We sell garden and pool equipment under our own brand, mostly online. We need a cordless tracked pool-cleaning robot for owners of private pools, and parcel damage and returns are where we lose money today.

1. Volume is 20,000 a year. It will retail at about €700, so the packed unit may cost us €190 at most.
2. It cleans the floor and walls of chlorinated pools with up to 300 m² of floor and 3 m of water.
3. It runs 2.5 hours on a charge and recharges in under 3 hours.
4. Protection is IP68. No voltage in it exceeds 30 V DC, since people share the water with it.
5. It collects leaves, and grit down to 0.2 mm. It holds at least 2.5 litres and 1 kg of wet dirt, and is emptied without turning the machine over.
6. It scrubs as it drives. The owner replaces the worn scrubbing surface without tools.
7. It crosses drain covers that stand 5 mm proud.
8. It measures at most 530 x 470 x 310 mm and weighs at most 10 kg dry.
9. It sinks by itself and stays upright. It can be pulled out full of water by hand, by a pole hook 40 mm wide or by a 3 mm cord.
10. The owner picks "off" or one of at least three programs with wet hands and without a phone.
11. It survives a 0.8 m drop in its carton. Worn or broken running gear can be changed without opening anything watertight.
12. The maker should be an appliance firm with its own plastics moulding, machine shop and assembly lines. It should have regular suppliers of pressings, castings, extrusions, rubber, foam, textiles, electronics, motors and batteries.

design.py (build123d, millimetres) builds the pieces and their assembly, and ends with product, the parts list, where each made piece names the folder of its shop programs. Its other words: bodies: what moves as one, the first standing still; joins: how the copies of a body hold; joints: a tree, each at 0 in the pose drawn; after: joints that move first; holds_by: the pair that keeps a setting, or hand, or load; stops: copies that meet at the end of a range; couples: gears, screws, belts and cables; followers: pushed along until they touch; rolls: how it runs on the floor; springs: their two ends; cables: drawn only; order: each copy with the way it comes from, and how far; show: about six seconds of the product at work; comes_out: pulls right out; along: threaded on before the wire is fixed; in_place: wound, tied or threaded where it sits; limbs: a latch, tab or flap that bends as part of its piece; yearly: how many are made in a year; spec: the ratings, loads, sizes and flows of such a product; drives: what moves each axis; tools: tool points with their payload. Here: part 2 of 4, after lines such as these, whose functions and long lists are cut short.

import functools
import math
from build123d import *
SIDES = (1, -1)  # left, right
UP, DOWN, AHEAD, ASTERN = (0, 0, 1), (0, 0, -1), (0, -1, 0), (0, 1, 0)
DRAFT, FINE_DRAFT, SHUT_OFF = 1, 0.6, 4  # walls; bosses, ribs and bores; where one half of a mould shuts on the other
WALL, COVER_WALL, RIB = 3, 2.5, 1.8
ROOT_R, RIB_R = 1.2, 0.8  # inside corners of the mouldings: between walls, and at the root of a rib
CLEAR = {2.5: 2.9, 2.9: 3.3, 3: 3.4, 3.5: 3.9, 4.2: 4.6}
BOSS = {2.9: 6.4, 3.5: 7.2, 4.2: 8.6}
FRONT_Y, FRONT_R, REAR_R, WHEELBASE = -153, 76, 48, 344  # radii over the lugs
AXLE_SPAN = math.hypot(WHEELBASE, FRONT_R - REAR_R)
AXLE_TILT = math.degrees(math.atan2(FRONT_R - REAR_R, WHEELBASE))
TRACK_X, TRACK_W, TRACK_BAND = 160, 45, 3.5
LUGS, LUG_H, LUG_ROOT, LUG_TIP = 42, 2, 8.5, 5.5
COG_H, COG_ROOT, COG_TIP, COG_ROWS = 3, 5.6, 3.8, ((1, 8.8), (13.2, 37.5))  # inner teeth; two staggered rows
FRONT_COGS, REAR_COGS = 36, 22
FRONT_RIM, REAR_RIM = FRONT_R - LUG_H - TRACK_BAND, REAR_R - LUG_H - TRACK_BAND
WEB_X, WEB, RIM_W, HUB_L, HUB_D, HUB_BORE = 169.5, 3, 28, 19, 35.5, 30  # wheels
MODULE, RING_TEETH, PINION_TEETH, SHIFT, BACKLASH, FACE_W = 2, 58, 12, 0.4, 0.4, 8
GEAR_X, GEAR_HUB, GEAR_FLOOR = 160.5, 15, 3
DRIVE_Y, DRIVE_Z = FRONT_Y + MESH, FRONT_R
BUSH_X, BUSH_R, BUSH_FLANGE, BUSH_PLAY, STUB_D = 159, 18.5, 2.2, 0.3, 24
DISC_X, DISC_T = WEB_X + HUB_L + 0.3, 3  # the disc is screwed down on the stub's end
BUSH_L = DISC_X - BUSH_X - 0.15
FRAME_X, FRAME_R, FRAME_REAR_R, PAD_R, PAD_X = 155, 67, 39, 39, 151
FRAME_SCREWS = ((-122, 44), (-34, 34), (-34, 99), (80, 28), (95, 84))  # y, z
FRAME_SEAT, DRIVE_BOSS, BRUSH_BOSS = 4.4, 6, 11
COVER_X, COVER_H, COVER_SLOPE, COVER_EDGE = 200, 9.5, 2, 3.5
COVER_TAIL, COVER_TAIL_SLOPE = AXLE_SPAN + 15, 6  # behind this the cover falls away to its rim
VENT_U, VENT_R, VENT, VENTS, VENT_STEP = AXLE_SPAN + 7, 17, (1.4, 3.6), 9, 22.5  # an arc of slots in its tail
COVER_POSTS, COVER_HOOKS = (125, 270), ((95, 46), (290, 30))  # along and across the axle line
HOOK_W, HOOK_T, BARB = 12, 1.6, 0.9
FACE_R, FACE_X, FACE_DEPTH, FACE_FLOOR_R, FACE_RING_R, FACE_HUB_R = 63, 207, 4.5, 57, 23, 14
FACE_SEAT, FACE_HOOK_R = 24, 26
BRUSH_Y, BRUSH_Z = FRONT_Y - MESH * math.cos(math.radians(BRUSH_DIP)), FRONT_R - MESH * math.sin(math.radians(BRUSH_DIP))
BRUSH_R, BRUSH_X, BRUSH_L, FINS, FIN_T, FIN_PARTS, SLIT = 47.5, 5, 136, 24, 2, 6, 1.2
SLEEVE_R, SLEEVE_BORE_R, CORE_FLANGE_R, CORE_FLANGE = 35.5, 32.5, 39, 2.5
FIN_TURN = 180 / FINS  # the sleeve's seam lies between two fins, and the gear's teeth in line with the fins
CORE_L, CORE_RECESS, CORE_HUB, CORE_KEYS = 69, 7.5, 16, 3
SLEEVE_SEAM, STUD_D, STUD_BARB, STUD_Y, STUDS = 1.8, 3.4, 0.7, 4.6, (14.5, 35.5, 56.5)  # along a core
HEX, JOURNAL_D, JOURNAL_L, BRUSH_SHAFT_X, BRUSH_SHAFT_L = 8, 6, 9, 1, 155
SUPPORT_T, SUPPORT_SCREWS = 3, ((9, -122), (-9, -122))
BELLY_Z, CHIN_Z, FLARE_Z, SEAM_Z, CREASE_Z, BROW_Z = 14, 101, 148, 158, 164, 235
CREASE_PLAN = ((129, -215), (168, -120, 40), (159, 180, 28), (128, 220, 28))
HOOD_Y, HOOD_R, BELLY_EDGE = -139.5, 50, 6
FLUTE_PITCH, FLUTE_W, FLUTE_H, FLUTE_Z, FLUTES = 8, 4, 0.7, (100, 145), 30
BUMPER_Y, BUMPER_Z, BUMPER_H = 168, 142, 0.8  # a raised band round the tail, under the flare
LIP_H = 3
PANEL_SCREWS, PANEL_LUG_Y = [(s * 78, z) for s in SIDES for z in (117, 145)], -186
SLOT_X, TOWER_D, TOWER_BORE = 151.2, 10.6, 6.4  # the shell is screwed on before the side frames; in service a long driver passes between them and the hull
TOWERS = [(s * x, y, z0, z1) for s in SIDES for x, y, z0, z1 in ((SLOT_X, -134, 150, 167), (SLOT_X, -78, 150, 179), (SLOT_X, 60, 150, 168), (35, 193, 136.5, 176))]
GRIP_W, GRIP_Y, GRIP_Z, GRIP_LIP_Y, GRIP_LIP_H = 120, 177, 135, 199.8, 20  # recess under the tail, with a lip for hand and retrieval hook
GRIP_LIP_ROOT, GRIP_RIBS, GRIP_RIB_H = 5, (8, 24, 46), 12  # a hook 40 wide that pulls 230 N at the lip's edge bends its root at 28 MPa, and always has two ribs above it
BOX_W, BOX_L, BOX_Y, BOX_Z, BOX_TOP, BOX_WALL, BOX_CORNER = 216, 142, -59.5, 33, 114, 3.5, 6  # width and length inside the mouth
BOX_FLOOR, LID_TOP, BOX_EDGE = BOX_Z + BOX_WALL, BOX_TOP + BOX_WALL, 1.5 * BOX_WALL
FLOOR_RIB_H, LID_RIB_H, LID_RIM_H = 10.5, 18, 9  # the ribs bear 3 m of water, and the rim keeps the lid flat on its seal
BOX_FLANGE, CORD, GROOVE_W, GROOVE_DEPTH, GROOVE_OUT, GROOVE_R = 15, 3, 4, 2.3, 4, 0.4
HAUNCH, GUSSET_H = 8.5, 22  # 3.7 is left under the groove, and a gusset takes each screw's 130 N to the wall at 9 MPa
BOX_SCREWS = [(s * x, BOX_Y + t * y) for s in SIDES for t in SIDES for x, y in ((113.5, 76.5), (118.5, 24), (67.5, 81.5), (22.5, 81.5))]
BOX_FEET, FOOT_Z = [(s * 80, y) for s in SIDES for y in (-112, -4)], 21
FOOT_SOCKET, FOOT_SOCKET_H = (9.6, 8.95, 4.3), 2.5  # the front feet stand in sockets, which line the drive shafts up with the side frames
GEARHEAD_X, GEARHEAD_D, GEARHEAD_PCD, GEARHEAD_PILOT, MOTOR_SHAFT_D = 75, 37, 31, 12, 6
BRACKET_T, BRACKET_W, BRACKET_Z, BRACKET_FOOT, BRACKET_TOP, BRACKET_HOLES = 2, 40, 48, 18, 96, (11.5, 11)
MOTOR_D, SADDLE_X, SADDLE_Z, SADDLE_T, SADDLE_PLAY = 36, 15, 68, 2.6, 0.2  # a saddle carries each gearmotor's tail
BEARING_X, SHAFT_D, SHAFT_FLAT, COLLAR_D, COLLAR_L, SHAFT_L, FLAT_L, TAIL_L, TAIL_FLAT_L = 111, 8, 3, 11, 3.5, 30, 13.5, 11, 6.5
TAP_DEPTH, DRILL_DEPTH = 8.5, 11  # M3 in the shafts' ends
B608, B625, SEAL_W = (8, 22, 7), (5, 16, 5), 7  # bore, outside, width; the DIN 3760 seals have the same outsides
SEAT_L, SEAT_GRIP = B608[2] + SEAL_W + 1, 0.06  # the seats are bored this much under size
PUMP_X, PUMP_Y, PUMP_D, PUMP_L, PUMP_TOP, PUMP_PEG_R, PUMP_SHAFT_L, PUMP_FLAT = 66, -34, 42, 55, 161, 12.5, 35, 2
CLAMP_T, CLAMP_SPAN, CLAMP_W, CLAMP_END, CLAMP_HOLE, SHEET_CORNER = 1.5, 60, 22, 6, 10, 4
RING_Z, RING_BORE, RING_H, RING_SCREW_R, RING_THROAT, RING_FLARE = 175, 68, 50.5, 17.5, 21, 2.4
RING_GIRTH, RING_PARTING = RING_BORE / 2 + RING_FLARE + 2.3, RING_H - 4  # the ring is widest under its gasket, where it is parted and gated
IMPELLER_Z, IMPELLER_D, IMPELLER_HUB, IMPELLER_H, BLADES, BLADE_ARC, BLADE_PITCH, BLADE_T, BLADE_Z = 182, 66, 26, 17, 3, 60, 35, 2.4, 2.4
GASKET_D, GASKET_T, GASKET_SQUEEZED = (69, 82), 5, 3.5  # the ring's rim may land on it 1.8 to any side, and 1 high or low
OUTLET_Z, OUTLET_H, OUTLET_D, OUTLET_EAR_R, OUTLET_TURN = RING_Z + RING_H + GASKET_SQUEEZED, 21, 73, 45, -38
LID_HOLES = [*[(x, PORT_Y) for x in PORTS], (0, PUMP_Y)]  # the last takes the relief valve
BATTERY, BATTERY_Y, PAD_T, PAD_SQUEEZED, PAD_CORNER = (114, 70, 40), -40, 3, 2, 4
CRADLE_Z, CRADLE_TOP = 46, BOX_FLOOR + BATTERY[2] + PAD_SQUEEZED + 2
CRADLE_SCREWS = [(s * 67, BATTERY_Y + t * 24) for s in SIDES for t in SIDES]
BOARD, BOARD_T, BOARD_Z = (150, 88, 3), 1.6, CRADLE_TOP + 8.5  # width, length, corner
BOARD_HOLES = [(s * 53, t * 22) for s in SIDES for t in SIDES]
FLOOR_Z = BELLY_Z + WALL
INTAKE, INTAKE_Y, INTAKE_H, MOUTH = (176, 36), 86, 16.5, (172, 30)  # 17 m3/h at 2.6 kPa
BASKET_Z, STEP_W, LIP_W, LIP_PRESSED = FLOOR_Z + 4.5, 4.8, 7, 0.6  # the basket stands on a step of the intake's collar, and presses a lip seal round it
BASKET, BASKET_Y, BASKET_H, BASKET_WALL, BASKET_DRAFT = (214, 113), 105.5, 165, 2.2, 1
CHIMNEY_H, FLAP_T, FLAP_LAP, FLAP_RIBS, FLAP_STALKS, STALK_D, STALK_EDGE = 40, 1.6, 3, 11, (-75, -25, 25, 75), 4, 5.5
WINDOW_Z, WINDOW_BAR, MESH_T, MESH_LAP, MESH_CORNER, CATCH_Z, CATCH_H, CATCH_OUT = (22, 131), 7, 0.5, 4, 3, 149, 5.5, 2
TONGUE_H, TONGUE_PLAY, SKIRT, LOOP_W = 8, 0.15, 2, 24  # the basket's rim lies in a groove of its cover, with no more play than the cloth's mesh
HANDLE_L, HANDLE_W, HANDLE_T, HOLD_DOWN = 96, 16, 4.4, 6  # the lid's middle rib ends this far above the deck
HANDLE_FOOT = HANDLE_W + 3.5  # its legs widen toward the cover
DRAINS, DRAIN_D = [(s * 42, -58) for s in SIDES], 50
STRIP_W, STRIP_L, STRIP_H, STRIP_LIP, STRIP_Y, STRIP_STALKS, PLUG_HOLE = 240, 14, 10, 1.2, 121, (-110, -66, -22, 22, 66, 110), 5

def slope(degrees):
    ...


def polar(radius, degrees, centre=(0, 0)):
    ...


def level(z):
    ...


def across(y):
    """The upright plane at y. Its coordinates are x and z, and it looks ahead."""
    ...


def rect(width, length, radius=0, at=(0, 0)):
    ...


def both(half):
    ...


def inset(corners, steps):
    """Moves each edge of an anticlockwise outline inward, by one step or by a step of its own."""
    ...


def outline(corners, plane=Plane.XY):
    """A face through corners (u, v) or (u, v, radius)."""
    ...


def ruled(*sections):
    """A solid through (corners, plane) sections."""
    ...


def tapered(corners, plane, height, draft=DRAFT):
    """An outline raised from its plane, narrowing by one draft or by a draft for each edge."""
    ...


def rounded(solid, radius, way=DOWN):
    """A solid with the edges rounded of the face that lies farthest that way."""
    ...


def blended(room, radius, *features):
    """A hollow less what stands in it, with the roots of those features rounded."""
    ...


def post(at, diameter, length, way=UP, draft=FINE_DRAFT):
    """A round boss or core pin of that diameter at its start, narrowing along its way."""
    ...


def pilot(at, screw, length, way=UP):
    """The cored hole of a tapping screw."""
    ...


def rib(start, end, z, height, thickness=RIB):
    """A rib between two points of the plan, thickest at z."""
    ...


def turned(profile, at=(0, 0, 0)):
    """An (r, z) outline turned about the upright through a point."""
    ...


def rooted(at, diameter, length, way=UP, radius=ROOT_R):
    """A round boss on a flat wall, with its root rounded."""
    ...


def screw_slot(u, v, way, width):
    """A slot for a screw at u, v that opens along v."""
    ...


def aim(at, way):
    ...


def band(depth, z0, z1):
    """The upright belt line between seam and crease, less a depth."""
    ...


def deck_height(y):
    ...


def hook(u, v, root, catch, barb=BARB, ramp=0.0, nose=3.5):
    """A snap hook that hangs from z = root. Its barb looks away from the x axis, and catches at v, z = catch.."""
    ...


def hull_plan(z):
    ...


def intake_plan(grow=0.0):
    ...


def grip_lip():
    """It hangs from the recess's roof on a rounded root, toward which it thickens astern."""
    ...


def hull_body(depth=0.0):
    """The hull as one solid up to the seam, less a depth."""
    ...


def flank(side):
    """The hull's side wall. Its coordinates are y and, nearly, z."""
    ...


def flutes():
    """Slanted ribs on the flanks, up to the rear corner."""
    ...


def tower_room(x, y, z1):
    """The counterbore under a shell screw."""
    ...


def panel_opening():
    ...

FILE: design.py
def pinion_hole(side):
    return post((side * 140, DRIVE_Y, DRIVE_Z), GEAR_HUB + 1.5, 10, (side, 0, 0), 0)


def lug_holes():
    return [post((x, PANEL_LUG_Y - 1, z), CLEAR[2.9], 6, ASTERN, 0) for x, z in PANEL_SCREWS]


def make_hull():
    towers = [post((x, y, z1), TOWER_D, z1 - z0 + 8, DOWN, -FINE_DRAFT) for x, y, z0, z1 in TOWERS]
    free = [tower for tower in towers if tower.center().Y > TOWERS[0][1] + TOWER_D]  # the front pair is merged with the wall
    with BuildPart() as lugs:  # for the front panel
        for s in SIDES:
            x = s * PANEL_SCREWS[0][0]
            add(tapered(rect(20, 3.6, at=(x + s * 2, PANEL_LUG_Y + 1.8)), level(CHIN_Z), 50, (FINE_DRAFT, FINE_DRAFT, FINE_DRAFT, 0)))
            add(rib((x + s * 7, PANEL_LUG_Y + 1), (x + s * 7, PANEL_LUG_Y + 11), CHIN_Z, 45, 2.4))
    with BuildPart() as fittings:
        add([tower for tower in towers if tower not in free])
        add([rooted((x, y, FLOOR_Z), 15, FOOT_Z - FLOOR_Z) for x, y in BOX_FEET])
        add([post((x, y, FOOT_Z + FOOT_SOCKET_H), 14.8, FOOT_SOCKET_H, DOWN, -2).cut(tapered(rect(*FOOT_SOCKET, (x, y)), level(FOOT_Z), 3, -8)) for x, y in BOX_FEET[::2]])
        add([post((x, y, BELLY_Z), BOSS[3.5] + 0.3, 13) for x, y in SUPPORT_SCREWS])
        add([tapered(intake_plan(2.5), level(BELLY_Z), WALL + INTAKE_H), tapered(intake_plan(STEP_W), level(BELLY_Z), BASKET_Z - BELLY_Z)])
        add([rib((s * 60, 135), (s * 60, 150), BELLY_Z, BASKET_Z - BELLY_Z, 2.2) for s in SIDES])
        add([rib((-143, y), (143, y), BELLY_Z, height, 2.2) for y, height in ((-92, 7.5), (32, 11))])
        add([rib((s * x, GRIP_Y + 1), (s * x, GRIP_LIP_Y + 10), GRIP_Z, WALL + GRIP_RIB_H, 2.2) for s in SIDES for x in GRIP_RIBS])  # above the tail lip
    with BuildPart() as hull:
        add(hull_body())
        bumper = ruled(*[(inset(hull_plan(z), -BUMPER_H), level(z)) for z in (BUMPER_Z, FLARE_Z + 3)])
        add(bumper.split(Plane((0, BUMPER_Y, BUMPER_Z), z_dir=(0, 1, slope(10))), Keep.TOP))
        add(band(WALL + 0.3, SEAM_Z - 1, SEAM_Z + LIP_H).split(across(-185), Keep.BOTTOM) & tapered(rect(400, 500), level(SEAM_Z), 9))  # locating lip
        mouth = tapered(inset(both(CREASE_PLAN), 0.3 + 1.7 * WALL), level(SEAM_Z), 25, -DRAFT)
        add(blended(hull_body(WALL).fuse(mouth), ROOT_R, *free, *lugs.solids()).cut(*fittings.solids()), mode=Mode.SUBTRACT)
        add([post((x, y, z1), TOWER_D, z1 - SEAM_Z + 1, DOWN, -FINE_DRAFT) for x, y, _, z1 in TOWERS])
        add(grip_lip())
        add(panel_opening(), mode=Mode.SUBTRACT)
        add([post((s * FRAME_X, y, z), BOSS[4.2] + 0.4, 11, (-s, 0, 0), -FINE_DRAFT) for s in SIDES for y, z in FRAME_SCREWS])  # for the side frames
        fillet(hull.edges(Select.NEW), ROOT_R)
        for s in SIDES:
            extrude([outline(flute, flank(s)) for flute in flutes()], FLUTE_H, both=True)
        # Pinion holes, intake, drains and screw holes
        add([pilot((s * FRAME_X, y, z), 4.2, 9.5, (-s, 0, 0)) for s in SIDES for y, z in FRAME_SCREWS], mode=Mode.SUBTRACT)
        add([pinion_hole(s) for s in SIDES], mode=Mode.SUBTRACT)
        add([tapered(intake_plan(), level(BELLY_Z), 25), tapered(intake_plan(2.4), level(BELLY_Z), 6, 25)], mode=Mode.SUBTRACT)
        add([post((x, STRIP_Y, BELLY_Z), PLUG_HOLE, WALL, draft=0) for x in STRIP_STALKS], mode=Mode.SUBTRACT)
        add([post((*at, BELLY_Z), d, WALL, draft=0) for drain in DRAINS for at, d in [(drain, PLUG_HOLE), *[(polar(15, 60 * k, drain), 11) for k in range(6)]]], mode=Mode.SUBTRACT)
        add([tower_room(x, y, z1) for x, y, _, z1 in TOWERS] + [post((x, y, FOOT_Z - WALL), 9.6, 5, DOWN, -2) for x, y in BOX_FEET], mode=Mode.SUBTRACT)
        add([post((x, y, z1), CLEAR[2.9], WALL, DOWN, 0) for x, y, _, z1 in TOWERS] + [post((x, y, FOOT_Z), CLEAR[4.2], WALL, DOWN, 0) for x, y in BOX_FEET], mode=Mode.SUBTRACT)
        add([pilot((x, y, BELLY_Z), 3.5, 11) for x, y in SUPPORT_SCREWS], mode=Mode.SUBTRACT)
        add(lug_holes(), mode=Mode.SUBTRACT)
    return hull.part


# ---------------------------------------------------------------- running gear and brushes


def teardrop(front_r, rear_r, plane=Plane.XY):
    """The outline round both axles, which lie on x."""
    wrap = math.degrees(math.acos((front_r - rear_r) / AXLE_SPAN))
    rear = (AXLE_SPAN, 0)
    a, b, c, d = polar(front_r, wrap), polar(front_r, -wrap), polar(rear_r, -wrap, rear), polar(rear_r, wrap, rear)
    edges = [Edge.make_three_point_arc(a, (-front_r, 0), b), Edge.make_line(b, c), Edge.make_three_point_arc(c, polar(rear_r, 0, rear), d), Edge.make_line(d, a)]
    return Face(Wire(edges)).moved(plane.location)


def along_track(count, phase):
    """Even places along the track's neutral line, from its nose. Their z looks outward and their y along the axles."""
    line = teardrop(FRONT_RIM + TRACK_BAND / 2, REAR_RIM + TRACK_BAND / 2).outer_wire()
    start, places = line.param_at_point((-FRONT_RIM - TRACK_BAND / 2, 0, 0)), []
    for k in range(count):
        u = (start + (k + phase) / count) % 1
        at, way = line.position_at(u), line.tangent_at(u)
        out = way.cross(Vector(UP))
        out = out if out.dot(at - Vector(AXLE_SPAN / 2, 0)) > 0 else -out
        places.append(Plane(at, x_dir=Vector(UP).cross(out), z_dir=out).location)
    return places


def cog(start, end, lean=0):
    """An inner tooth between two places across the track. With a lean, it grows toward its start."""
    section = lambda grow: [(s * (width / 2 + grow), -TRACK_BAND / 2 - depth) for s, width, depth in (
        (1, COG_ROOT + 0.3, -0.5), (-1, COG_ROOT + 0.3, -0.5), (-1, COG_TIP, COG_H + grow), (1, COG_TIP, COG_H + grow))]
    return ruled((section((end - start) * slope(lean)), across(start)), (section(0), across(end)))


def make_track():
    half = TRACK_BAND / 2
    lug = ruled((rect(LUG_ROOT + 1.5, TRACK_W - 1, at=(0, TRACK_W / 2)), level(half - 1)), (rect(LUG_TIP, TRACK_W - 6, at=(0, TRACK_W / 2)), level(half + LUG_H)))
    with BuildPart() as track:
        with BuildSketch():
            add(teardrop(FRONT_RIM + TRACK_BAND, REAR_RIM + TRACK_BAND))
            add(teardrop(FRONT_RIM, REAR_RIM), mode=Mode.SUBTRACT)
        extrude(amount=TRACK_W)
        add([lug.moved(place) for place in along_track(LUGS, 0)])
        add([tooth.moved(place) for tooth, phase in zip([cog(*row) for row in COG_ROWS], (0, 0.5)) for place in along_track(2 * LUGS, phase)])
    return track.part


def involute(teeth, root_r, tip_r, widen):
    """A spur gear of 20 degrees with a tooth on x; widen is added to each tooth at the pitch circle."""
    pitch_r, alpha = MODULE * teeth / 2, math.radians(20)
    base_r, roll = pitch_r * math.cos(alpha), lambda a: math.tan(a) - a
    thickness = MODULE * (math.pi / 2 + 2 * SHIFT * math.tan(alpha)) + widen
    half = lambda r: math.degrees(thickness / 2 / pitch_r + roll(alpha) - roll(math.acos(min(base_r / r, 1))))
    radii, edges = (root_r, (root_r + tip_r) / 2, tip_r), []
    for k in range(teeth):
        turn = 360 * k / teeth
        rising, falling = ([polar(r, turn + s * half(r)) for r in radii[::-s]] for s in (-1, 1))
        edges += [Edge.make_three_point_arc(*rising), Edge.make_line(rising[-1], falling[0]), Edge.make_three_point_arc(*falling)]
        edges.append(Edge.make_line(falling[-1], polar(root_r, turn + 360 / teeth - half(root_r))))
    return Face(Wire(edges))


def meshing_turn(bearing):
    """How a pinion stands that lies in that direction from the front axle."""
    step = 360 / RING_TEETH
    return bearing + ((-AXLE_TILT - bearing + step / 2) % step - step / 2) * RING_TEETH / PINION_TEETH


def wheel_blank(radius, cogs, seats=False):
    """Hub, web, toothed rim and ribs, which may rise to seats for a wheel face. The web's edge runs between the track's two rows of teeth."""
    drum, tall = radius - COG_H - 0.3, RIM_W - WEB
    with BuildPart() as wheel:
        with BuildSketch(Plane.XZ):
            bore, hub = HUB_BORE / 2, HUB_D / 2
            add(outline([(bore, -FACE_W), (hub, -FACE_W), (hub + 0.1, 0, ROOT_R), (radius, 0), (radius, WEB), (drum, WEB), (drum - 0.27, RIM_W), (drum - 2.1, RIM_W), (drum - 2.4, WEB),
                         (hub, WEB), (hub - 0.2, HUB_L), (bore - (HUB_L + FACE_W) * slope(FINE_DRAFT), HUB_L)]))
        revolve(axis=Axis.Z)
        with PolarLocations(0, 8, start_angle=22.5):
            add(rib((hub - 1, 0), (drum - 1, 0), WEB, HUB_L - WEB - 4, 2))
            if seats:
                add(rib((FACE_R - 5, 0), (drum - 1, 0), WEB, FACE_SEAT - WEB, 2))
        fillet(wheel.edges().filter_by(lambda e: abs(e.bounding_box().min.Z - WEB) < 0.01 and math.hypot(e.center().X, e.center().Y) < drum - 2), ROOT_R)
        with PolarLocations(0, cogs):
            add(tapered([(drum - 1, -2), (radius - 0.02, -1.3), (radius - 0.02, 1.3), (drum - 1, 2)], level(WEB), tall, FINE_DRAFT))
    return wheel.part


def make_front_wheel():
    pitch_r = MODULE * RING_TEETH / 2
    with BuildPart() as wheel:
        add(wheel_blank(FRONT_RIM, FRONT_COGS, seats=True))
        with BuildSketch():
            Circle(pitch_r + 5.6)
            add(involute(RING_TEETH, pitch_r - MODULE * (1 - SHIFT) + 0.1, pitch_r + MODULE * (1.25 + SHIFT), BACKLASH / 2), mode=Mode.SUBTRACT)
        extrude(amount=-FACE_W)
        add(turned([(pitch_r + 5, -FACE_W), (pitch_r + 5.7, -FACE_W), (pitch_r + 5.9, 0, ROOT_R), (pitch_r + 8, 0), (pitch_r + 8, WEB / 2), (pitch_r + 5, WEB / 2)]))
        with BuildSketch():
            with PolarLocations(44, 8):
                Circle(10.5)
            with PolarLocations(FACE_HOOK_R - 2, 2, start_angle=90):
                Rectangle(4.3, HOOK_W + 0.4)
        extrude(amount=WEB, mode=Mode.SUBTRACT)
    return wheel.part


def make_rear_wheel():
    with BuildPart() as wheel:
        add(wheel_blank(REAR_RIM, REAR_COGS))
    return wheel.part


def make_bushing():
    """. Lugs on the side frame lie in the flange's notches, and the disc's keys in those at the tip."""
    outside = lambda z: (HUB_BORE - BUSH_PLAY) / 2 - (z - (WEB_X - FACE_W - BUSH_X)) * slope(FINE_DRAFT)
    bore = lambda z: (STUB_D + BUSH_PLAY) / 2 - z * slope(FINE_DRAFT)
    with BuildPart() as bushing:
        with BuildSketch(Plane.XZ):
            Polygon((STUB_D / 2 + 0.6, 0), (BUSH_R, 0), (BUSH_R, BUSH_FLANGE), (outside(BUSH_FLANGE), BUSH_FLANGE), (outside(BUSH_L - 0.5), BUSH_L - 0.5), (outside(BUSH_L) - 0.5, BUSH_L),
                    (bore(BUSH_L), BUSH_L), (bore(0.5), 0.5), align=None)
        revolve(axis=Axis.Z)
        with PolarLocations(STUB_D / 2, 2):
            Box(3.4, 4.2, 4, mode=Mode.SUBTRACT)
        with Locations((0, 0, BUSH_L)):
            Box(4.2, 40, 4, mode=Mode.SUBTRACT)
    return bushing.part


def make_retaining_disc():
    with BuildPart() as disc:
        with BuildSketch():
            Circle(HUB_D / 2)
            Circle(CLEAR[4.2] / 2, mode=Mode.SUBTRACT)
        extrude(amount=DISC_T)
        with BuildSketch():
            with PolarLocations(STUB_D / 2 + 1.1, 2, start_angle=90):
                Rectangle(2, 4)
        extrude(amount=-1.8)
    return disc.part


def pinion_blank(hub_l, seat):
    """Teeth, hub and the screw's counterbore, which ends a floor above the shaft's end at -seat.."""
    pitch_r = MODULE * PINION_TEETH / 2
    with BuildPart() as gear:
        extrude(involute(PINION_TEETH, pitch_r - MODULE * (1.25 - SHIFT), pitch_r + MODULE * (1 + SHIFT) - 0.2, -BACKLASH / 2), FACE_W, UP)
        add(post((0, 0, 0), GEAR_HUB, hub_l, DOWN))
        add([post((0, 0, FACE_W), 16, FACE_W - WALL, DOWN, 2), post((0, 0, WALL), 9, WALL + seat - GEAR_FLOOR, DOWN)], mode=Mode.SUBTRACT)
        Hole(CLEAR[3] / 2)
    return gear.part


def d_section(diameter, flat):
    """A shaft with a flat toward x."""
    with BuildSketch() as section:
        Circle(diameter / 2)
        with Locations((flat + diameter / 2, 0)):
            Rectangle(diameter, diameter, mode=Mode.SUBTRACT)
    return section.sketch


def make_drive_pinion():
    seat = GEAR_X - BEARING_X - SHAFT_L
    with BuildPart() as gear:
        add(pinion_blank(seat + FLAT_L - 0.5, seat))
        with BuildSketch(level(-seat)):
            add(d_section(SHAFT_D + 0.06, SHAFT_FLAT + 0.03))
        extrude(amount=-FLAT_L, taper=-FINE_DRAFT, mode=Mode.SUBTRACT)
    return gear.part


def make_brush_gear():
    seat = GEAR_X - BRUSH_SHAFT_X - BRUSH_SHAFT_L
    hub_l = GEAR_X - (BRUSH_X + BRUSH_L + CORE_FLANGE - CORE_RECESS)
    with BuildPart() as gear:
        add(pinion_blank(hub_l, seat))
        with BuildSketch(level(-hub_l)):
            RegularPolygon(HEX / 2 + 0.28, 6, major_radius=False, rotation=FIN_TURN)
        extrude(amount=hub_l - seat, taper=FINE_DRAFT, mode=Mode.SUBTRACT)
    return gear.part


def on_axle_line(u, v=0):
    """From along and across the line through the axles to the side frame's coordinates."""
    return polar(v, 90 - AXLE_TILT, polar(u, -AXLE_TILT))


def frame_point(y, z):
    return y - FRONT_Y, z - FRONT_R


def make_left_side_frame():
    line, out = Plane.XY.rotated((0, 0, -AXLE_TILT)), lambda x: x - FRAME_X
    axles, brush, drive = [(0, 0), on_axle_line(AXLE_SPAN)], frame_point(BRUSH_Y, BRUSH_Z), frame_point(DRIVE_Y, DRIVE_Z)
    screws, posts, stub_l = [frame_point(*at) for at in FRAME_SCREWS], [on_axle_line(u) for u in COVER_POSTS], DISC_X - BUSH_X
    with BuildPart() as frame:
        extrude(teardrop(FRAME_R, FRAME_REAR_R, line), WALL, UP)
        extrude(teardrop(FRAME_R, FRAME_REAR_R, line).cut(teardrop(FRAME_R - 2, FRAME_REAR_R - 2, line)), -1, UP)
        add([tapered(rect(10, 4 * FRAME_R, at=(y - FRONT_Y, 0)), Plane.XY, -1, -30) for x, y, _, _ in TOWERS if x == SLOT_X], mode=Mode.SUBTRACT)  # ways for a driver
        add(post((*brush, WALL), 2 * PAD_R, WALL - out(PAD_X), DOWN, 3))
        add(rounded(post((*brush, WALL), 2 * (PAD_R - WALL), -out(PAD_X), DOWN, 3).cut(post((0, 0, -9), 2 * 22, 20, draft=-1)), ROOT_R), mode=Mode.SUBTRACT)
        add([rib(on_axle_line(68, s * 26), on_axle_line(AXLE_SPAN - 8, s * 10), WALL, 9, 2.2).cut(post((*axles[1], out(BUSH_X)), 40, 20, draft=-2)) for s in SIDES])
        add([rib(on_axle_line(u, 0.08 * u - 64), on_axle_line(u, 64 - 0.08 * u), WALL, 9, 2.2) for u in (72, 160, 205, 305)])
        add([post((*at, 0), 2 * BUSH_R, out(BUSH_X), draft=2) for at in axles] + [post((*at, WALL), 11, FRAME_SEAT - WALL, draft=2) for at in screws])
        add([rooted((*at, out(BUSH_X)), STUB_D, stub_l, radius=RIB_R) for at in axles] + [rooted((*at, WALL), 12.6, out(COVER_X) - WALL) for at in posts])
        add([tapered(rect(STUB_D + 3, 4, at=at), level(out(BUSH_X)), 1.8, 0) for at in axles])
        add(post((*drive, out(GEAR_X) - 0.5), GEAR_HUB + 5.5, 3, DOWN, 0))
        add([rooted((*at, z), GEAR_HUB + 5.5, z + length, DOWN) for at, z, length in ((drive, 0, DRIVE_BOSS), (brush, out(PAD_X), BRUSH_BOSS))])
        add(rooted((*brush, out(PAD_X) + WALL), GEAR_HUB + 5.5, GEAR_X - 0.5 - PAD_X - WALL))
        add([post((*at, 0), BOSS[4.2] + 4.4, 2, DOWN, 2).cut(post((*at, 0), BOSS[4.2] + 0.6, 2, DOWN, -5)) for at in screws[1::3]])  # sockets that locate it on the hull
        add(post((0, 0, 0), 2 * 19.2, 5, DOWN, -DRAFT), mode=Mode.SUBTRACT)
        for at in axles:
            top = out(BUSH_X) + stub_l - WALL
            add(rounded(post((*at, -9), STUB_D - 5, top + 9).cut(post((*at, top), BOSS[4.2], 12, DOWN)), ROOT_R, UP), mode=Mode.SUBTRACT)
        add([pilot((*at, out(DISC_X)), 4.2, 14, DOWN) for at in axles], mode=Mode.SUBTRACT)
        add([post((*at, out(GEAR_X)), GEAR_HUB + play, 20, DOWN) for at, play in ((drive, 0.5), (brush, 0.35))] + [post((*at, 0), 8.2, out(COVER_X)) for at in posts], mode=Mode.SUBTRACT)
        add([post((*at, 0), CLEAR[4.2], FRAME_SEAT, draft=0) for at in screws], mode=Mode.SUBTRACT)
        extrude([outline(rect(HOOK_W + 1, 4.5, at=(u, s * (v - 2.1))), line) for u, v in COVER_HOOKS for s in SIDES], WALL, UP, mode=Mode.SUBTRACT)
    return frame.part


def make_right_side_frame():
    with BuildPart() as frame:
        add(make_left_side_frame())
        mirror(about=Plane.XZ, mode=Mode.REPLACE)
    return frame.part


@functools.cache
def cover_body(depth=0.0):
    """The side cover as one solid, less a depth. A crease runs along the line through the axles."""
    gable = [(-80, -1), (80, -1), (80, COVER_H - depth - 80 * slope(COVER_SLOPE)), (0, COVER_H - depth), (-80, COVER_H - depth - 80 * slope(COVER_SLOPE))]
    with BuildPart() as body:
        extrude(teardrop(FRONT_RIM - 0.5 - depth, REAR_RIM - 0.5 - depth), COVER_H + 1, UP, taper=2)
        extrude(outline(gable, Plane.YZ), 500, both=True, mode=Mode.INTERSECT)
        fillet(body.edges().filter_by(lambda e: e.bounding_box().min.Z > 2 and abs(e.center().Y) > 1), COVER_EDGE - depth)
        split(bisect_by=Plane((COVER_TAIL, 0, COVER_H - depth), z_dir=(slope(COVER_TAIL_SLOPE), 0, 1)), keep=Keep.BOTTOM)
    return body.part


def cover_eye():
    """The opening round the wheel face."""
    return post((0, 0, 1), 2 * (FACE_R + 0.4), COVER_H, draft=-4)


def cover_vents():
    """Slots that let the air out from behind the cover."""
    turns = [(k - (VENTS - 1) / 2) * VENT_STEP for k in range(VENTS)]
    return [tapered(rect(*VENT, 0.5), Plane((*polar(VENT_R, turn, (VENT_U, 0)), COVER_H - 5), x_dir=(*polar(1, turn), 0), z_dir=UP), 6, -DRAFT) for turn in turns]


def make_side_cover():
    with BuildPart() as cover:
        add(cover_body())
        add(cover_body(COVER_WALL), mode=Mode.SUBTRACT)
        add(cover_eye(), mode=Mode.SUBTRACT)
        add(cover_vents(), mode=Mode.SUBTRACT)
        # Hooks, ribs and the pins that locate it
        add([hook(u, s * (v - 0.05), COVER_H - 2 - v * slope(COVER_SLOPE), FRAME_X - COVER_X - 0.1) for u, v in COVER_HOOKS for s in SIDES])
        add([rib((u, 0.081 * u - 69), (u, 69 - 0.081 * u), COVER_H - 2, 4 - COVER_H, 1.4) & cover_body(1) for u in (160, 230)])
        add([post((u, 0, 0), 9.6, COVER_H - 1.5, draft=-FINE_DRAFT) for u in COVER_POSTS] + [post((u, 0, 0), 7.05, 4, DOWN, 2) for u in COVER_POSTS])
        add([post((u, 0, -4), 4.4, 4 + COVER_H - 2.6) for u in COVER_POSTS], mode=Mode.SUBTRACT)
    return cover.part


def make_wheel_face():
    """Its z = 0 is the dish's floor."""
    floor, wall = FACE_X - FACE_DEPTH, 2.2
    seat = WEB_X + FACE_SEAT - floor
    with BuildPart() as face:
        with BuildSketch(Plane.XZ):
            add(outline([(0, -1.2), (FACE_HUB_R - 1.5, -2.4), (FACE_HUB_R, 0.7), (FACE_RING_R - 0.7, 0.7), (FACE_RING_R, 0), (FACE_FLOOR_R, 0), (FACE_R - 1, FACE_DEPTH), (FACE_R - 0.2, FACE_DEPTH),
                         (FACE_R, seat), (FACE_R - 1.8, seat), (FACE_R - 2, 1, ROOT_R), (FACE_FLOOR_R + 0.5, -wall), (FACE_HUB_R + 1.2, -wall, ROOT_R), (FACE_HUB_R, -2.4 - wall), (0, -1.2 - wall)]))
        revolve(axis=Axis.Z)
        reach = FACE_R - 2.6 - FACE_RING_R - 5
        with PolarLocations(FACE_RING_R + 5 + reach / 2, 3, start_angle=180):
            add(tapered(rect(reach, 11.4, 3), Plane.XY, 2, 35))
        with PolarLocations(FACE_RING_R + 5 + reach / 2, 3, start_angle=180):
            add(tapered(rect(reach - 8, 3.4, 1.2), level(2.2), -1.2, 30), mode=Mode.SUBTRACT)
        add([hook(0, s * (FACE_HOOK_R + 0.05), -1, WEB_X - floor, ramp=0.5) for s in SIDES])  # ramped, so that it can be prised off
    return face.part


def core_bore(z):
    return SLEEVE_BORE_R - 2.8 + (z - CORE_FLANGE) * slope(FINE_DRAFT)


def stud(z):
    """A barbed stud of the sleeve, which reaches through the core's wall at z.."""
    catch, neck = math.sqrt(core_bore(z) ** 2 - (STUD_Y + STUD_D / 2 + STUD_BARB) ** 2), STUD_D / 2
    return turned([(0, SLEEVE_BORE_R + 1), (0, catch - 3), (neck - 0.5, catch - 3), (neck + STUD_BARB, catch - 0.6), (neck + STUD_BARB, catch), (neck, catch), (neck, SLEEVE_BORE_R + 1)]).rotate(Axis.Y, 90)


def stud_holes(length=6):
    return [post((SLEEVE_BORE_R - 4.5, s * STUD_Y, z), STUD_D, length, (1, 0, 0), 0) for s in SIDES for z in STUDS]


def make_brush_sleeve():
    """It is wrapped round the cores and buttoned on along its seam, so a worn one peels off with the drive left in place."""
    part_l = BRUSH_L / FIN_PARTS
    with BuildPart() as fin:
        with BuildSketch(Plane.XZ):
            add(outline([(SLEEVE_R - 1, 0), (BRUSH_R, 0, 4), (BRUSH_R, BRUSH_L, 4), (SLEEVE_R - 1, BRUSH_L)]))
            with Locations([(SLEEVE_R + 1, k * part_l) for k in range(1, FIN_PARTS)]):
                Rectangle(20, SLIT, align=(Align.MIN, Align.CENTER), mode=Mode.SUBTRACT)
        extrude(amount=FIN_T / 2, both=True)
    with BuildPart() as sleeve:
        with BuildSketch():
            Circle(SLEEVE_R)
            Circle(SLEEVE_BORE_R, mode=Mode.SUBTRACT)
            with PolarLocations(SLEEVE_BORE_R, CORE_KEYS, start_angle=90, angular_range=270):
                Rectangle(2.8, 3.4, mode=Mode.SUBTRACT)  # keyways
            with Locations((SLEEVE_R, 0)):
                Rectangle(10, SLEEVE_SEAM, mode=Mode.SUBTRACT)
        extrude(amount=BRUSH_L)
        with PolarLocations(0, FINS, start_angle=FIN_TURN):
            add(fin.part)
        add([stud(z).moved(Pos(0, s * STUD_Y, along)) for z in STUDS for along in (z - CORE_FLANGE, BRUSH_L + CORE_FLANGE - z) for s in SIDES])
    return sleeve.part


def make_brush_core():
    """One is pressed onto each end of a brush shaft. All but its flange is."""
    tube, lean, hub_end = SLEEVE_BORE_R + 0.3, (CORE_L - CORE_FLANGE) * slope(FINE_DRAFT), CORE_RECESS + CORE_HUB
    with BuildPart() as core:
        with BuildSketch(Plane.XZ):
            add(outline([(0, CORE_RECESS), (8.5, CORE_RECESS, RIB_R), (9, 0), (CORE_FLANGE_R - 0.5, 0), (CORE_FLANGE_R, 0.5), (CORE_FLANGE_R, CORE_FLANGE), (tube, CORE_FLANGE, RIB_R), (tube - lean, CORE_L - 1), (tube - lean - 0.5, CORE_L),
                         (core_bore(CORE_L), CORE_L), (core_bore(CORE_FLANGE), CORE_FLANGE, ROOT_R), (11.4, CORE_FLANGE, ROOT_R), (11, CORE_RECESS + 2.5), (7, CORE_RECESS + 2.5, ROOT_R), (6.8, hub_end), (0, hub_end)]))
        revolve(axis=Axis.Z)
        with PolarLocations(0, CORE_KEYS, start_angle=90, angular_range=270):
            add(rib((tube - 2, 0), (tube + 1, 0), CORE_FLANGE, 40, 3.3))
        add(stud_holes(), mode=Mode.SUBTRACT)
        with PolarLocations(0, 6, start_angle=30):
            add(rib((10, 0), (tube - 2, 0), CORE_FLANGE, 7.5))
        with PolarLocations(20, 6):  # the air must get out, or the nose floats
            Hole(5, CORE_FLANGE + 1)
        with BuildSketch(level(CORE_RECESS + CORE_HUB / 2)):  # tight on the shaft at its waist
            RegularPolygon(HEX / 2 - 0.04, 6, major_radius=False)
        extrude(amount=CORE_HUB / 2 + 1, both=True, taper=-FINE_DRAFT, mode=Mode.SUBTRACT)
    return core.part


def make_brush_shaft():
    """Hexagon bar 8 across flats."""
    with BuildPart() as shaft:
        with BuildSketch(level(JOURNAL_L)):
            RegularPolygon(HEX / 2, 6, major_radius=False)
        extrude(amount=BRUSH_SHAFT_L - JOURNAL_L)
        Cylinder(JOURNAL_D / 2, JOURNAL_L, align=(Align.CENTER, Align.CENTER, Align.MIN))
        add(turned([(0, 0), (JOURNAL_D / 2 - 0.5, 0), (JOURNAL_D / 2, 0.5), (JOURNAL_D / 2, JOURNAL_L), (HEX / 2 - 0.1, JOURNAL_L), (HEX / 2 + 0.9, JOURNAL_L + 1), (HEX / 2 + 0.9, BRUSH_SHAFT_L - 1), (HEX / 2 - 0.1, BRUSH_SHAFT_L), (0, BRUSH_SHAFT_L)]), mode=Mode.INTERSECT)
        add(tapped_end(BRUSH_SHAFT_L), mode=Mode.SUBTRACT)
    return shaft.part


def tapped_end(z):
    return turned([(0, z), (1.5, z), (1.5, z - TAP_DEPTH), (1.25, z - TAP_DEPTH), (1.25, z - DRILL_DEPTH), (0, z - DRILL_DEPTH - 1.25 / slope(59))])


def make_centre_support():
    """Carries the inner ends of both brush shafts. Its coordinates are the robot's y, z and x.."""
    foot_y, foot_z, axis = SUPPORT_SCREWS[0][1], BELLY_Z - WALL, (BRUSH_Y, BRUSH_Z)
    plate = [(BRUSH_Y - 11, BRUSH_Z - 9, 9), (HOOD_Y - 6, foot_z - 3, 8), (foot_y + 10, foot_z - 3, 2), (foot_y + 10, BELLY_Z), (HOOD_Y + 1.5, BELLY_Z), (HOOD_Y + 0.8, BRUSH_Z + 2), (BRUSH_Y - 11, BRUSH_Z + 13, 9)]
    with BuildPart() as support:
        extrude(outline(plate), SUPPORT_T / 2, both=True)
        for s in SIDES:
            add(post((*axis, 0), 12.6, BRUSH_SHAFT_X + JOURNAL_L - 0.5, (0, 0, s)))
            add(tapered(rect(19, WALL + 0.1, at=(foot_y, foot_z + WALL / 2 - 0.05)), Plane.XY, s * 14.5, FINE_DRAFT))
        extrude([outline(screw_slot(y, x, math.copysign(1, x), CLEAR[3.5]), Plane.XZ.offset(-BELLY_Z - 1)) for x, y in SUPPORT_SCREWS], WALL + 2, (0, -1, 0), mode=Mode.SUBTRACT)
        add([post((*axis, 0), JOURNAL_D + 0.2, 12, (0, 0, s), -FINE_DRAFT) for s in SIDES], mode=Mode.SUBTRACT)
    return support.part


# ---------------------------------------------------------------- sealed unit


def box_mouth(grow=0.0):
    return inset(rect(BOX_W, BOX_L, BOX_CORNER, (0, BOX_Y)), -grow)


def box_body(depth=0.0):
    return rounded(tapered(box_mouth(BOX_WALL - depth), level(BOX_TOP), BOX_Z + depth - BOX_TOP), BOX_EDGE - depth)


def bracket_screws():
    along, apart = BRACKET_HOLES
    return [(s * (GEARHEAD_X + along), DRIVE_Y + t * apart) for s in SIDES for t in SIDES]


def drive_seat(side):
    """The seat of a 608 bearing and a DIN 3760 seal."""
    bore = B608[1] / 2 - SEAT_GRIP / 2
    return turned([(0, -6), (8.9, -6), (9, 0), (bore, 0), (bore, SEAT_L - 0.8), (bore + 0.5, SEAT_L), (0, SEAT_L)]).moved(aim((side * BEARING_X, DRIVE_Y, DRIVE_Z), (side, 0, 0)))

def gusset(x, y):
    """It ties the boss of a lid screw to the wall."""
    half_w, half_l = BOX_W / 2 - BOX_CORNER, BOX_L / 2 - BOX_CORNER
    centre = Vector(max(-half_w, min(x, half_w)), max(BOX_Y - half_l, min(y, BOX_Y + half_l)), BOX_TOP - 3)
    plane = Plane(centre, x_dir=Vector(x, y, BOX_TOP - 3) - centre, z_dir=UP)
    return tapered(rect(13, 2.6, at=(BOX_CORNER + 7, 0)), plane, -GUSSET_H, (26, FINE_DRAFT, 0, FINE_DRAFT))


def saddle(side):
    """A rib on the floor, hollowed to the gearmotor's can.."""
    ends = [(side * SADDLE_X, DRIVE_Y + t * (MOTOR_D / 2 + 0.5)) for t in SIDES]
    return rib(*ends, BOX_FLOOR, SADDLE_Z - BOX_FLOOR, SADDLE_T).cut(post((0, DRIVE_Y, DRIVE_Z), MOTOR_D + 2 * SADDLE_PLAY, GEARHEAD_X, (side, 0, 0), 0))


def make_motor_box():
    with BuildPart() as box:
        add(box_body())
        add(ruled((box_mouth(2.5), level(BOX_TOP - HAUNCH)), (box_mouth(8), level(BOX_TOP - 4.5)), (box_mouth(BOX_FLANGE - 0.1), level(BOX_TOP - 3.8)), (box_mouth(BOX_FLANGE), level(BOX_TOP))))
        add([post((x, y, BOX_TOP - 3), BOSS[3.5], 10, DOWN) for x, y in BOX_SCREWS])
        add([gusset(x, y) for x, y in BOX_SCREWS])
        add([post((s * (BEARING_X + SEAT_L), DRIVE_Y, DRIVE_Z), B608[1] + 6.5, SEAT_L + 2, (-s, 0, 0), -FINE_DRAFT) for s in SIDES])
        fillet(box.edges(Select.NEW), BOX_WALL / 2)
        add([rooted((x, y, BOX_Z), BOSS[4.2] + 0.4, BOX_Z - FOOT_Z, DOWN) for x, y in BOX_FEET])
        ribs = [((x, BOX_Y - 72), (x, BOX_Y + 72)) for x in (-60, -30, 0, 30, 60)] + [((-109, y), (109, y)) for y in (-82, -36)]
        add([rib(*ends, BOX_Z + WALL, -FLOOR_RIB_H - WALL, 2.5) for ends in ribs])
        add(box_body(BOX_WALL), mode=Mode.SUBTRACT)
        with BuildSketch(level(BOX_TOP)):  # groove for a 3 mm cord
            add(outline(box_mouth(GROOVE_OUT + GROOVE_W / 2)))
            add(outline(box_mouth(GROOVE_OUT - GROOVE_W / 2)), mode=Mode.SUBTRACT)
        extrude(amount=-GROOVE_DEPTH, mode=Mode.SUBTRACT)
        fillet(box.edges(Select.LAST).group_by(Axis.Z)[0], GROOVE_R)
        inner = [(x, y, BRACKET_Z) for x, y in bracket_screws()] + [(x, y, CRADLE_Z) for x, y in CRADLE_SCREWS]
        add([post(at, BOSS[3.5], at[2] - BOX_Z - 1, DOWN, -FINE_DRAFT) for at in inner] + [saddle(s) for s in SIDES])
        fillet(box.edges(Select.NEW), ROOT_R)
        add([pilot(at, 3.5, at[2] - BOX_FLOOR, DOWN) for at in inner], mode=Mode.SUBTRACT)
        add([pilot((x, y, BOX_TOP), 3.5, 11, DOWN) for x, y in BOX_SCREWS] + [pilot((x, y, FOOT_Z), 4.2, 11.5) for x, y in BOX_FEET], mode=Mode.SUBTRACT)
        add([drive_seat(s) for s in SIDES], mode=Mode.SUBTRACT)
    return box.part


def pumps():
    return [(s * PUMP_X, PUMP_Y) for s in SIDES]


def clamp_screws():
    return [(x, y + t * CLAMP_SPAN / 2) for x, y in pumps() for t in SIDES]


def ring_screws():
    return [polar(RING_SCREW_R, 90 + 120 * k, at) for at in pumps() for k in range(3)]


def make_box_lid():
    well, lean, seat = PUMP_D / 2 + 0.2, (PUMP_TOP - BOX_TOP) * slope(FINE_DRAFT), (B625[1] - SEAT_GRIP) / 2
    roof, bearing_top, half_w, half_l = PUMP_TOP + BOX_WALL, PUMP_TOP + B625[2], BOX_W / 2 + GROOVE_OUT + 0.5, BOX_L / 2 + GROOVE_OUT + 0.5
    with BuildPart() as lid:
        add(tapered(box_mouth(BOX_FLANGE), level(BOX_TOP), BOX_WALL))
        add(tapered(box_mouth(-0.3), level(BOX_TOP), -2.5, 8).cut(tapered(box_mouth(-2.6), level(BOX_TOP), -2.5, -2)))
        add(tapered(box_mouth(GROOVE_OUT + 1.2), level(LID_TOP), LID_RIM_H, FINE_DRAFT).cut(tapered(box_mouth(GROOVE_OUT - 1.2), level(LID_TOP), LID_RIM_H, -FINE_DRAFT)))
        add([rib((-half_w, y), (half_w, y), LID_TOP, LID_RIB_H, 2.4) for y in (-102, -50, -18)] + [rib((x, BOX_Y - half_l), (x, BOX_Y + half_l), LID_TOP, LID_RIB_H, 2.4) for x, _ in pumps()])
        add([turned([(0, BOX_TOP), (well + 6, BOX_TOP), (well + 6, LID_TOP), (well + lean + WALL, LID_TOP, BOX_WALL / 2), (well + WALL, roof, 2), (seat + 3.1, roof, BOX_WALL / 2), (seat + 3, RING_Z), (0, RING_Z)], at) for at in pumps()])
        add([post((x, y, RING_Z), BOSS[2.9], RING_Z - roof, DOWN, -FINE_DRAFT) for x, y in ring_screws()])
        add([post((x, y, BOX_TOP), BOSS[2.9] + 0.2, BOX_TOP - PUMP_TOP + PUMP_L, DOWN) for x, y in clamp_screws()])
        for at in pumps():  # motor well, seat of a 625 bearing, seat of a DIN 3760 seal
            add(turned([(0, BOX_TOP), (well + lean, BOX_TOP), (well, PUMP_TOP, ROOT_R), (seat + 0.4, PUMP_TOP), (seat, PUMP_TOP + 0.5), (seat, bearing_top), (6, bearing_top), (6, RING_Z - SEAL_W), (seat, RING_Z - SEAL_W),
                        (seat, RING_Z - 0.6), (seat + 0.4, RING_Z), (0, RING_Z)], at), mode=Mode.SUBTRACT)
        add([post((x + s * PUMP_PEG_R, y, PUMP_TOP), 2.9, 3, DOWN, 3) for x, y in pumps() for s in SIDES])
        add([pilot((x, y, RING_Z), 2.9, 9, DOWN) for x, y in ring_screws()] + [pilot((x, y, PUMP_TOP - PUMP_L), 2.9, 9) for x, y in clamp_screws()], mode=Mode.SUBTRACT)
        add([post((x, y, BOX_TOP), CLEAR[3.5], BOX_WALL, draft=0) for x, y in BOX_SCREWS] + [post((x, y, BOX_TOP), 12.2, BOX_WALL) for x, y in LID_HOLES], mode=Mode.SUBTRACT)
    return lid.part


def lead_notch():
    return tapered(rect(12, 16, at=(BATTERY[0] / 2 + 2, BATTERY_Y)), level(CRADLE_Z), 24, 5)


def make_battery_cradle():
    inside = rect(BATTERY[0] + 0.6, BATTERY[1] + 0.6, 3, (0, BATTERY_Y))
    with BuildPart() as cradle:
        add(rounded(tapered(inset(inside, -2), level(CRADLE_TOP), CRADLE_Z - CRADLE_TOP, -DRAFT), 2.8, UP))
        add([tapered(rect(20, 12, 3, (x - math.copysign(4, x), y)), level(CRADLE_Z), COVER_WALL) for x, y in CRADLE_SCREWS])
        add([post((x, BATTERY_Y + y, BOARD_Z), BOSS[2.9], BOARD_Z - CRADLE_TOP, DOWN, -FINE_DRAFT) for x, y in BOARD_HOLES])
        add(rib((-28, BATTERY_Y - 32.5), (28, BATTERY_Y - 32.5), CRADLE_TOP, BOARD_Z - CRADLE_TOP, 1.6))  # under the sockets
        add(rounded(tapered(inside, level(CRADLE_TOP - 2), CRADLE_Z - CRADLE_TOP, -DRAFT), ROOT_R, UP), mode=Mode.SUBTRACT)
        add(lead_notch(), mode=Mode.SUBTRACT)
        add([pilot((x, BATTERY_Y + y, BOARD_Z), 2.9, 9, DOWN) for x, y in BOARD_HOLES] + [post((x, y, CRADLE_Z), CLEAR[3.5], COVER_WALL, draft=0) for x, y in CRADLE_SCREWS], mode=Mode.SUBTRACT)
    return cradle.part


def gearhead_holes():
    return [polar(GEARHEAD_PCD / 2, 45 + 90 * k) for k in range(4)]


def make_motor_bracket():
    """Its z = 0 bears on the gearhead, and its foot lies toward -y."""
    foot, bend, (along, apart) = BRACKET_Z - DRIVE_Z, BRACKET_T, BRACKET_HOLES
    section = [(BRACKET_TOP - DRIVE_Z, 0), (BRACKET_TOP - DRIVE_Z, BRACKET_T), (foot + BRACKET_T, BRACKET_T, bend), (foot + BRACKET_T, BRACKET_FOOT), (foot, BRACKET_FOOT), (foot, 0, bend + BRACKET_T)]
    with BuildPart() as bracket:
        extrude(outline(section, Plane.YZ), BRACKET_W / 2, both=True)
        fillet(bracket.edges().filter_by(Axis.Z).group_by(Axis.Y)[-1] + bracket.edges().filter_by(Axis.Y).group_by(Axis.Z)[-1], SHEET_CORNER)
        with BuildSketch():
            Circle(GEARHEAD_PILOT / 2 + 0.1)
            with Locations(gearhead_holes()):
                Circle(CLEAR[3] / 2)
        extrude(amount=BRACKET_T, mode=Mode.SUBTRACT)
        add([post((t * apart, foot, along), CLEAR[3.5], BRACKET_T, ASTERN, 0) for t in SIDES], mode=Mode.SUBTRACT)
    return bracket.part


def make_pump_clamp():
    with BuildPart() as clamp:
        with BuildSketch():
            RectangleRounded(CLAMP_W, CLAMP_SPAN + 2 * CLAMP_END, SHEET_CORNER)
            Circle(CLAMP_HOLE / 2, mode=Mode.SUBTRACT)
            with GridLocations(0, CLAMP_SPAN, 1, 2):
                Circle(CLEAR[2.9] / 2, mode=Mode.SUBTRACT)
        extrude(amount=CLAMP_T)
    return clamp.part


def make_drive_shaft():
    """Its collar bears on the 608's inner ring at z = 0. One flat takes the pinion, the other the coupling's set screw."""
    collar, body = COLLAR_D / 2, SHAFT_D / 2
    with BuildPart() as shaft:
        with BuildSketch(Plane.XZ):
            Polygon((0, -TAIL_L), (body - 0.5, -TAIL_L), (body, 0.5 - TAIL_L), (body, -COLLAR_L), (collar - 0.5, -COLLAR_L), (collar, 0.5 - COLLAR_L), (collar, -0.5), (collar - 0.5, 0), (body, 0),
                    (body, SHAFT_L - 1), (body - 0.5, SHAFT_L), (0, SHAFT_L), align=None)
        revolve(axis=Axis.Z)
        add(tapped_end(SHAFT_L), mode=Mode.SUBTRACT)
        with Locations((SHAFT_FLAT, 0, SHAFT_L - FLAT_L), (SHAFT_FLAT, 0, TAIL_FLAT_L - TAIL_L - SHAFT_L)):
            Box(SHAFT_D, SHAFT_D, SHAFT_L, align=(Align.MIN, Align.CENTER, Align.MIN), mode=Mode.SUBTRACT)
    return shaft.part


def make_guide_ring():
    """A bell mouth, the throat round the impeller and a diffuser, on three arms. The hub centres it on the seal's boss and keeps the seal in."""
    bore, hub, boss, lip = RING_BORE / 2, IMPELLER_HUB / 2, B625[1] / 2 + 3.07, -1
    with BuildPart() as ring:
        with BuildSketch(Plane.XZ):
            Polygon((bore + 1.6, lip), (bore + 2.7, lip), (bore + 2.95, RING_THROAT), (RING_GIRTH, RING_PARTING), (RING_GIRTH - 0.1, RING_H), (bore + RING_FLARE, RING_H), (bore + 0.2, RING_THROAT), (bore, COVER_WALL), align=None)
            Polygon((6.5, 0), (boss, 0), (boss + 0.3, -3), (hub - 0.1, -3), (hub, COVER_WALL), (6.5, COVER_WALL), align=None)
        revolve(axis=Axis.Z)
        with PolarLocations(0, 3, start_angle=90):
            add(tapered(rect(12, 7.4, 3.4, (RING_SCREW_R - 2.3, 0)), level(COVER_WALL), -COVER_WALL))
            add(rib((RING_SCREW_R + 2, 0), (bore + 2.2, 0), COVER_WALL, -COVER_WALL, 2.4))
            add(rib((RING_SCREW_R + 3.4, 0), (bore + 2.2, 0), COVER_WALL, 3.5, 2.4))
        with PolarLocations(RING_SCREW_R, 3, start_angle=90):
            Hole(CLEAR[2.9] / 2)
    return ring.part


def make_outlet_gasket():
    """Stuck under the outlet. It takes up the play between the roof and the sealed unit."""
    return ring(*GASKET_D, GASKET_T)


def helicoid(r0, r1, start, arc, z, below, above):
    """A left-hand screw surface of the blades' pitch that starts at height z, given a depth below and above it."""
    steps = [k / 6 for k in range(7)]
    return Solid.make_loft([outline([(r0, h - below), (r1, h - below), (r1, h + above), (r0, h + above)], Plane.XZ.rotated((0, 0, -start - arc * f))).outer_wire() for f in steps for h in [z + BLADE_PITCH * arc * f / 360]])


def under_blade(reach):
    """The room under a blade, out to that radius. Its ends lean, for the mould's halves to shut on."""
    root, rise = IMPELLER_HUB / 2 - 1.5, BLADE_PITCH * BLADE_ARC / 360
    ends = []
    for s, z in ((1, BLADE_Z - BLADE_T / 2), (-1, BLADE_Z + rise - BLADE_T / 2)):
        wedge = outline([(0, z), (-s * 2, -1), (s * (z + 1) * slope(SHUT_OFF), -1)], Plane.YZ.offset(root))
        ends.append(Solid.extrude(wedge, (reach - root, 0, 0)).rotate(Axis.Z, s * BLADE_ARC / 2))
    return helicoid(root, reach, -BLADE_ARC / 2, BLADE_ARC, BLADE_Z, IMPELLER_H, 0).fuse(*ends)


def make_impeller():
    """Its hollow hub is as wide as the guide ring's, so the whole of each blade lies in the stream."""
    shaft_l, hub = PUMP_TOP + PUMP_SHAFT_L - IMPELLER_Z, IMPELLER_HUB / 2
    with BuildPart() as impeller:
        with PolarLocations(0, BLADES):
            add(helicoid(IMPELLER_HUB / 2 - 1, IMPELLER_D / 2, -BLADE_ARC / 2, BLADE_ARC, BLADE_Z, BLADE_T / 2, BLADE_T / 2))
        with PolarLocations(0, BLADES):  # under a blade the hub tapers the other way
            add(under_blade(IMPELLER_HUB) & post((0, 0, IMPELLER_H), IMPELLER_HUB + 0.7, IMPELLER_H, DOWN))
        add(turned([(0, 0), (4.8, 0), (5, IMPELLER_H - 3), (hub - 2.4, IMPELLER_H - 7.2), (hub - 2.2, 0), (hub, 0), (hub - 0.12, IMPELLER_H - 6), (5, IMPELLER_H), (0, IMPELLER_H)]))
        with BuildSketch(level(shaft_l)):
            add(d_section(B625[0] + 0.04, PUMP_FLAT + 0.02))
        extrude(amount=-shaft_l, taper=-FINE_DRAFT, mode=Mode.SUBTRACT)
        Hole(CLEAR[2.5] / 2)
    return impeller.part


def make_outlet():
    bore, top = RING_BORE / 2, OUTLET_H
    with BuildPart() as outlet:
        with BuildSketch(Plane.XZ):
            Polygon((bore + 0.3, 0), (GASKET_D[1] / 2, 0), (GASKET_D[1] / 2 - 0.1, COVER_WALL), (OUTLET_D / 2, COVER_WALL), (OUTLET_D / 2 - 0.25, top), (bore, top), align=None)
            for r in (4.5, 14.5, 24.5):
                Polygon((r - 0.8, top - 6), (r + 0.8, top - 6), (r + 0.9, top), (r - 0.9, top), align=None)
        revolve(axis=Axis.Z)
        with PolarLocations(0, 12, start_angle=15):
            add(rib((4.6, 0), (bore + 1, 0), top, -6))
        with PolarLocations(OUTLET_EAR_R - 2, 2):
            add(tapered(rect(13, 10, 3), Plane.XY, COVER_WALL))
        with PolarLocations(OUTLET_EAR_R, 2):
            Hole(CLEAR[2.9] / 2)
    return outlet.part


# ---------------------------------------------------------------- basket, flaps and floats


def basket_plan(depth=0.0, z=BASKET_H):
    return inset(rect(*BASKET, 9), depth + (BASKET_H - z) * slope(BASKET_DRAFT))


def basket_body(depth=0.0):
    """The basket as one solid, less a depth, with the intake's chimney standing in it."""
    chimney = rounded(tapered(intake_plan(3 + depth), Plane((0, -BASKET_Y, 0)), CHIMNEY_H - BASKET_WALL + depth), BASKET_WALL / 2, UP)
    body = tapered(basket_plan(depth), level(BASKET_H), depth - BASKET_H, BASKET_DRAFT)
    return rounded(body.cut(chimney), BASKET_WALL / 2) if depth else rounded(body, 3).cut(chimney)


def basket_walls():
    """The inner face of each wall, looking inward, with the half width of its mesh at the floor and its number of windows in a row."""
    long, short = (v / 2 - BASKET_WALL - BASKET_H * slope(BASKET_DRAFT) for v in BASKET)
    walls = []
    for turn, out, half, count in ((0, short, long, 5), (180, short, long, 5), (90, long, short, 2), (270, long, short, 2)):
        inward = Vector(*polar(1, turn - 90), slope(BASKET_DRAFT))
        walls.append((Plane((*polar(out, turn + 90), 0), x_dir=(*polar(1, turn), 0), z_dir=inward), half - 4.8, count))
    return walls


def cover_windows():
    """The middle one lies under the handle."""
    return [rect(2 * handle_span(0), HANDLE_FOOT + 0.5, 0.2), *[rect(*size, 3, (s * x, t * y)) for s in SIDES for t in SIDES for size, x, y in (((36, 36), 72, 23), ((39, 27), 22.5, 27.5))]]


def flap_seat():
    """The middle of the chimney's mouth, and the line of the flap's stalks."""
    middle = INTAKE_Y - BASKET_Y
    return middle + 3.5, middle + 3.5 - MOUTH[1] / 2 - STALK_EDGE


def tongue_plan(grow=0.0, z=BASKET_H - TONGUE_H):
    """The outside of the basket's rim, which leans inward from its foot."""
    return inset(basket_plan(0, BASKET_H - TONGUE_H), (z - BASKET_H + TONGUE_H) * slope(DRAFT) - grow)


def make_basket():
    (low, high), (mouth, stalks), foot = WINDOW_Z, flap_seat(), BASKET_H - TONGUE_H
    wall = BASKET[0] / 2 - (BASKET_H - CATCH_Z) * slope(BASKET_DRAFT)
    catch = [(wall - 1, CATCH_Z), (wall + CATCH_OUT, CATCH_Z), (wall + CATCH_OUT, CATCH_Z + 1), (wall - 1, CATCH_Z + CATCH_H + 2)]
    with BuildPart() as basket:
        add(basket_body())
        split(bisect_by=level(foot), keep=Keep.BOTTOM)
        add(tapered(tongue_plan(), level(foot), TONGUE_H))
        with PolarLocations(0, 2):
            add(Solid.extrude(outline(catch, across(HOOK_W / 2)), (0, -HOOK_W, 0)))
        add(basket_body(BASKET_WALL), mode=Mode.SUBTRACT)
        for plane, half, count in basket_walls():
            pitch, rise = (2 * (half - MESH_LAP) + WINDOW_BAR) / count, (high - low + WINDOW_BAR) / 2
            windows = [rect(pitch - WINDOW_BAR, rise - WINDOW_BAR, 3, ((k - (count - 1) / 2) * pitch, (low + high) / 2 + j * rise / 2)) for k in range(count) for j in SIDES]
            add([tapered(window, plane.offset(0.1), -BASKET_WALL - 0.5, -4) for window in windows], mode=Mode.SUBTRACT)
        add(tapered(rect(*MOUTH, 5, (0, mouth)), level(CHIMNEY_H + 1), -5, 0), mode=Mode.SUBTRACT)
        add([post((x, stalks, CHIMNEY_H + 1), STALK_D, 5, DOWN, 0) for x in FLAP_STALKS], mode=Mode.SUBTRACT)
    return basket.part


def handle_top():
    """Just under the middle rib of the filter lid, which keeps the basket on its seal."""
    return deck_height(BASKET_Y + HANDLE_W / 2) + HOLD_DOWN - 0.3 - BASKET_Z - BASKET_H


def handle_span(depth):
    return HANDLE_L / 2 - 3 + depth


def handle_arch(depth):
    """The handle's outline, from its inside (0) to its outside (3), as a bar across the cover."""
    half, top = handle_span(depth), handle_top() - HANDLE_T * (1 - depth / 3)
    side = both([(half, COVER_WALL - 0.5), (half - 4, top, 5 + depth)])
    return Solid.extrude(outline(side, across(HANDLE_W)), (0, -2 * HANDLE_W, 0))


def handle_width():
    """All that lies between the handle's two edges."""
    return tapered(rect(2 * HANDLE_L, HANDLE_FOOT), Plane.XY, 40, SHUT_OFF)


def loop_window():
    """The opening in one of the cover's loops."""
    sill = CATCH_Z - BASKET_H - 0.05
    return tapered(rect(HOOK_W + 1, CATCH_H + 1.5, at=(0, sill + (CATCH_H + 1.5) / 2)), Plane.YZ.offset(BASKET[0] / 2 - 1), 5, 0)


def loop_gap():
    """Where the cover's skirt gives way to a loop."""
    return tapered(rect(5, LOOP_W + 3, at=(tongue_plan(TONGUE_PLAY)[0][0] + 1.5, 0)), Plane.XY, -TONGUE_H, -SHUT_OFF)
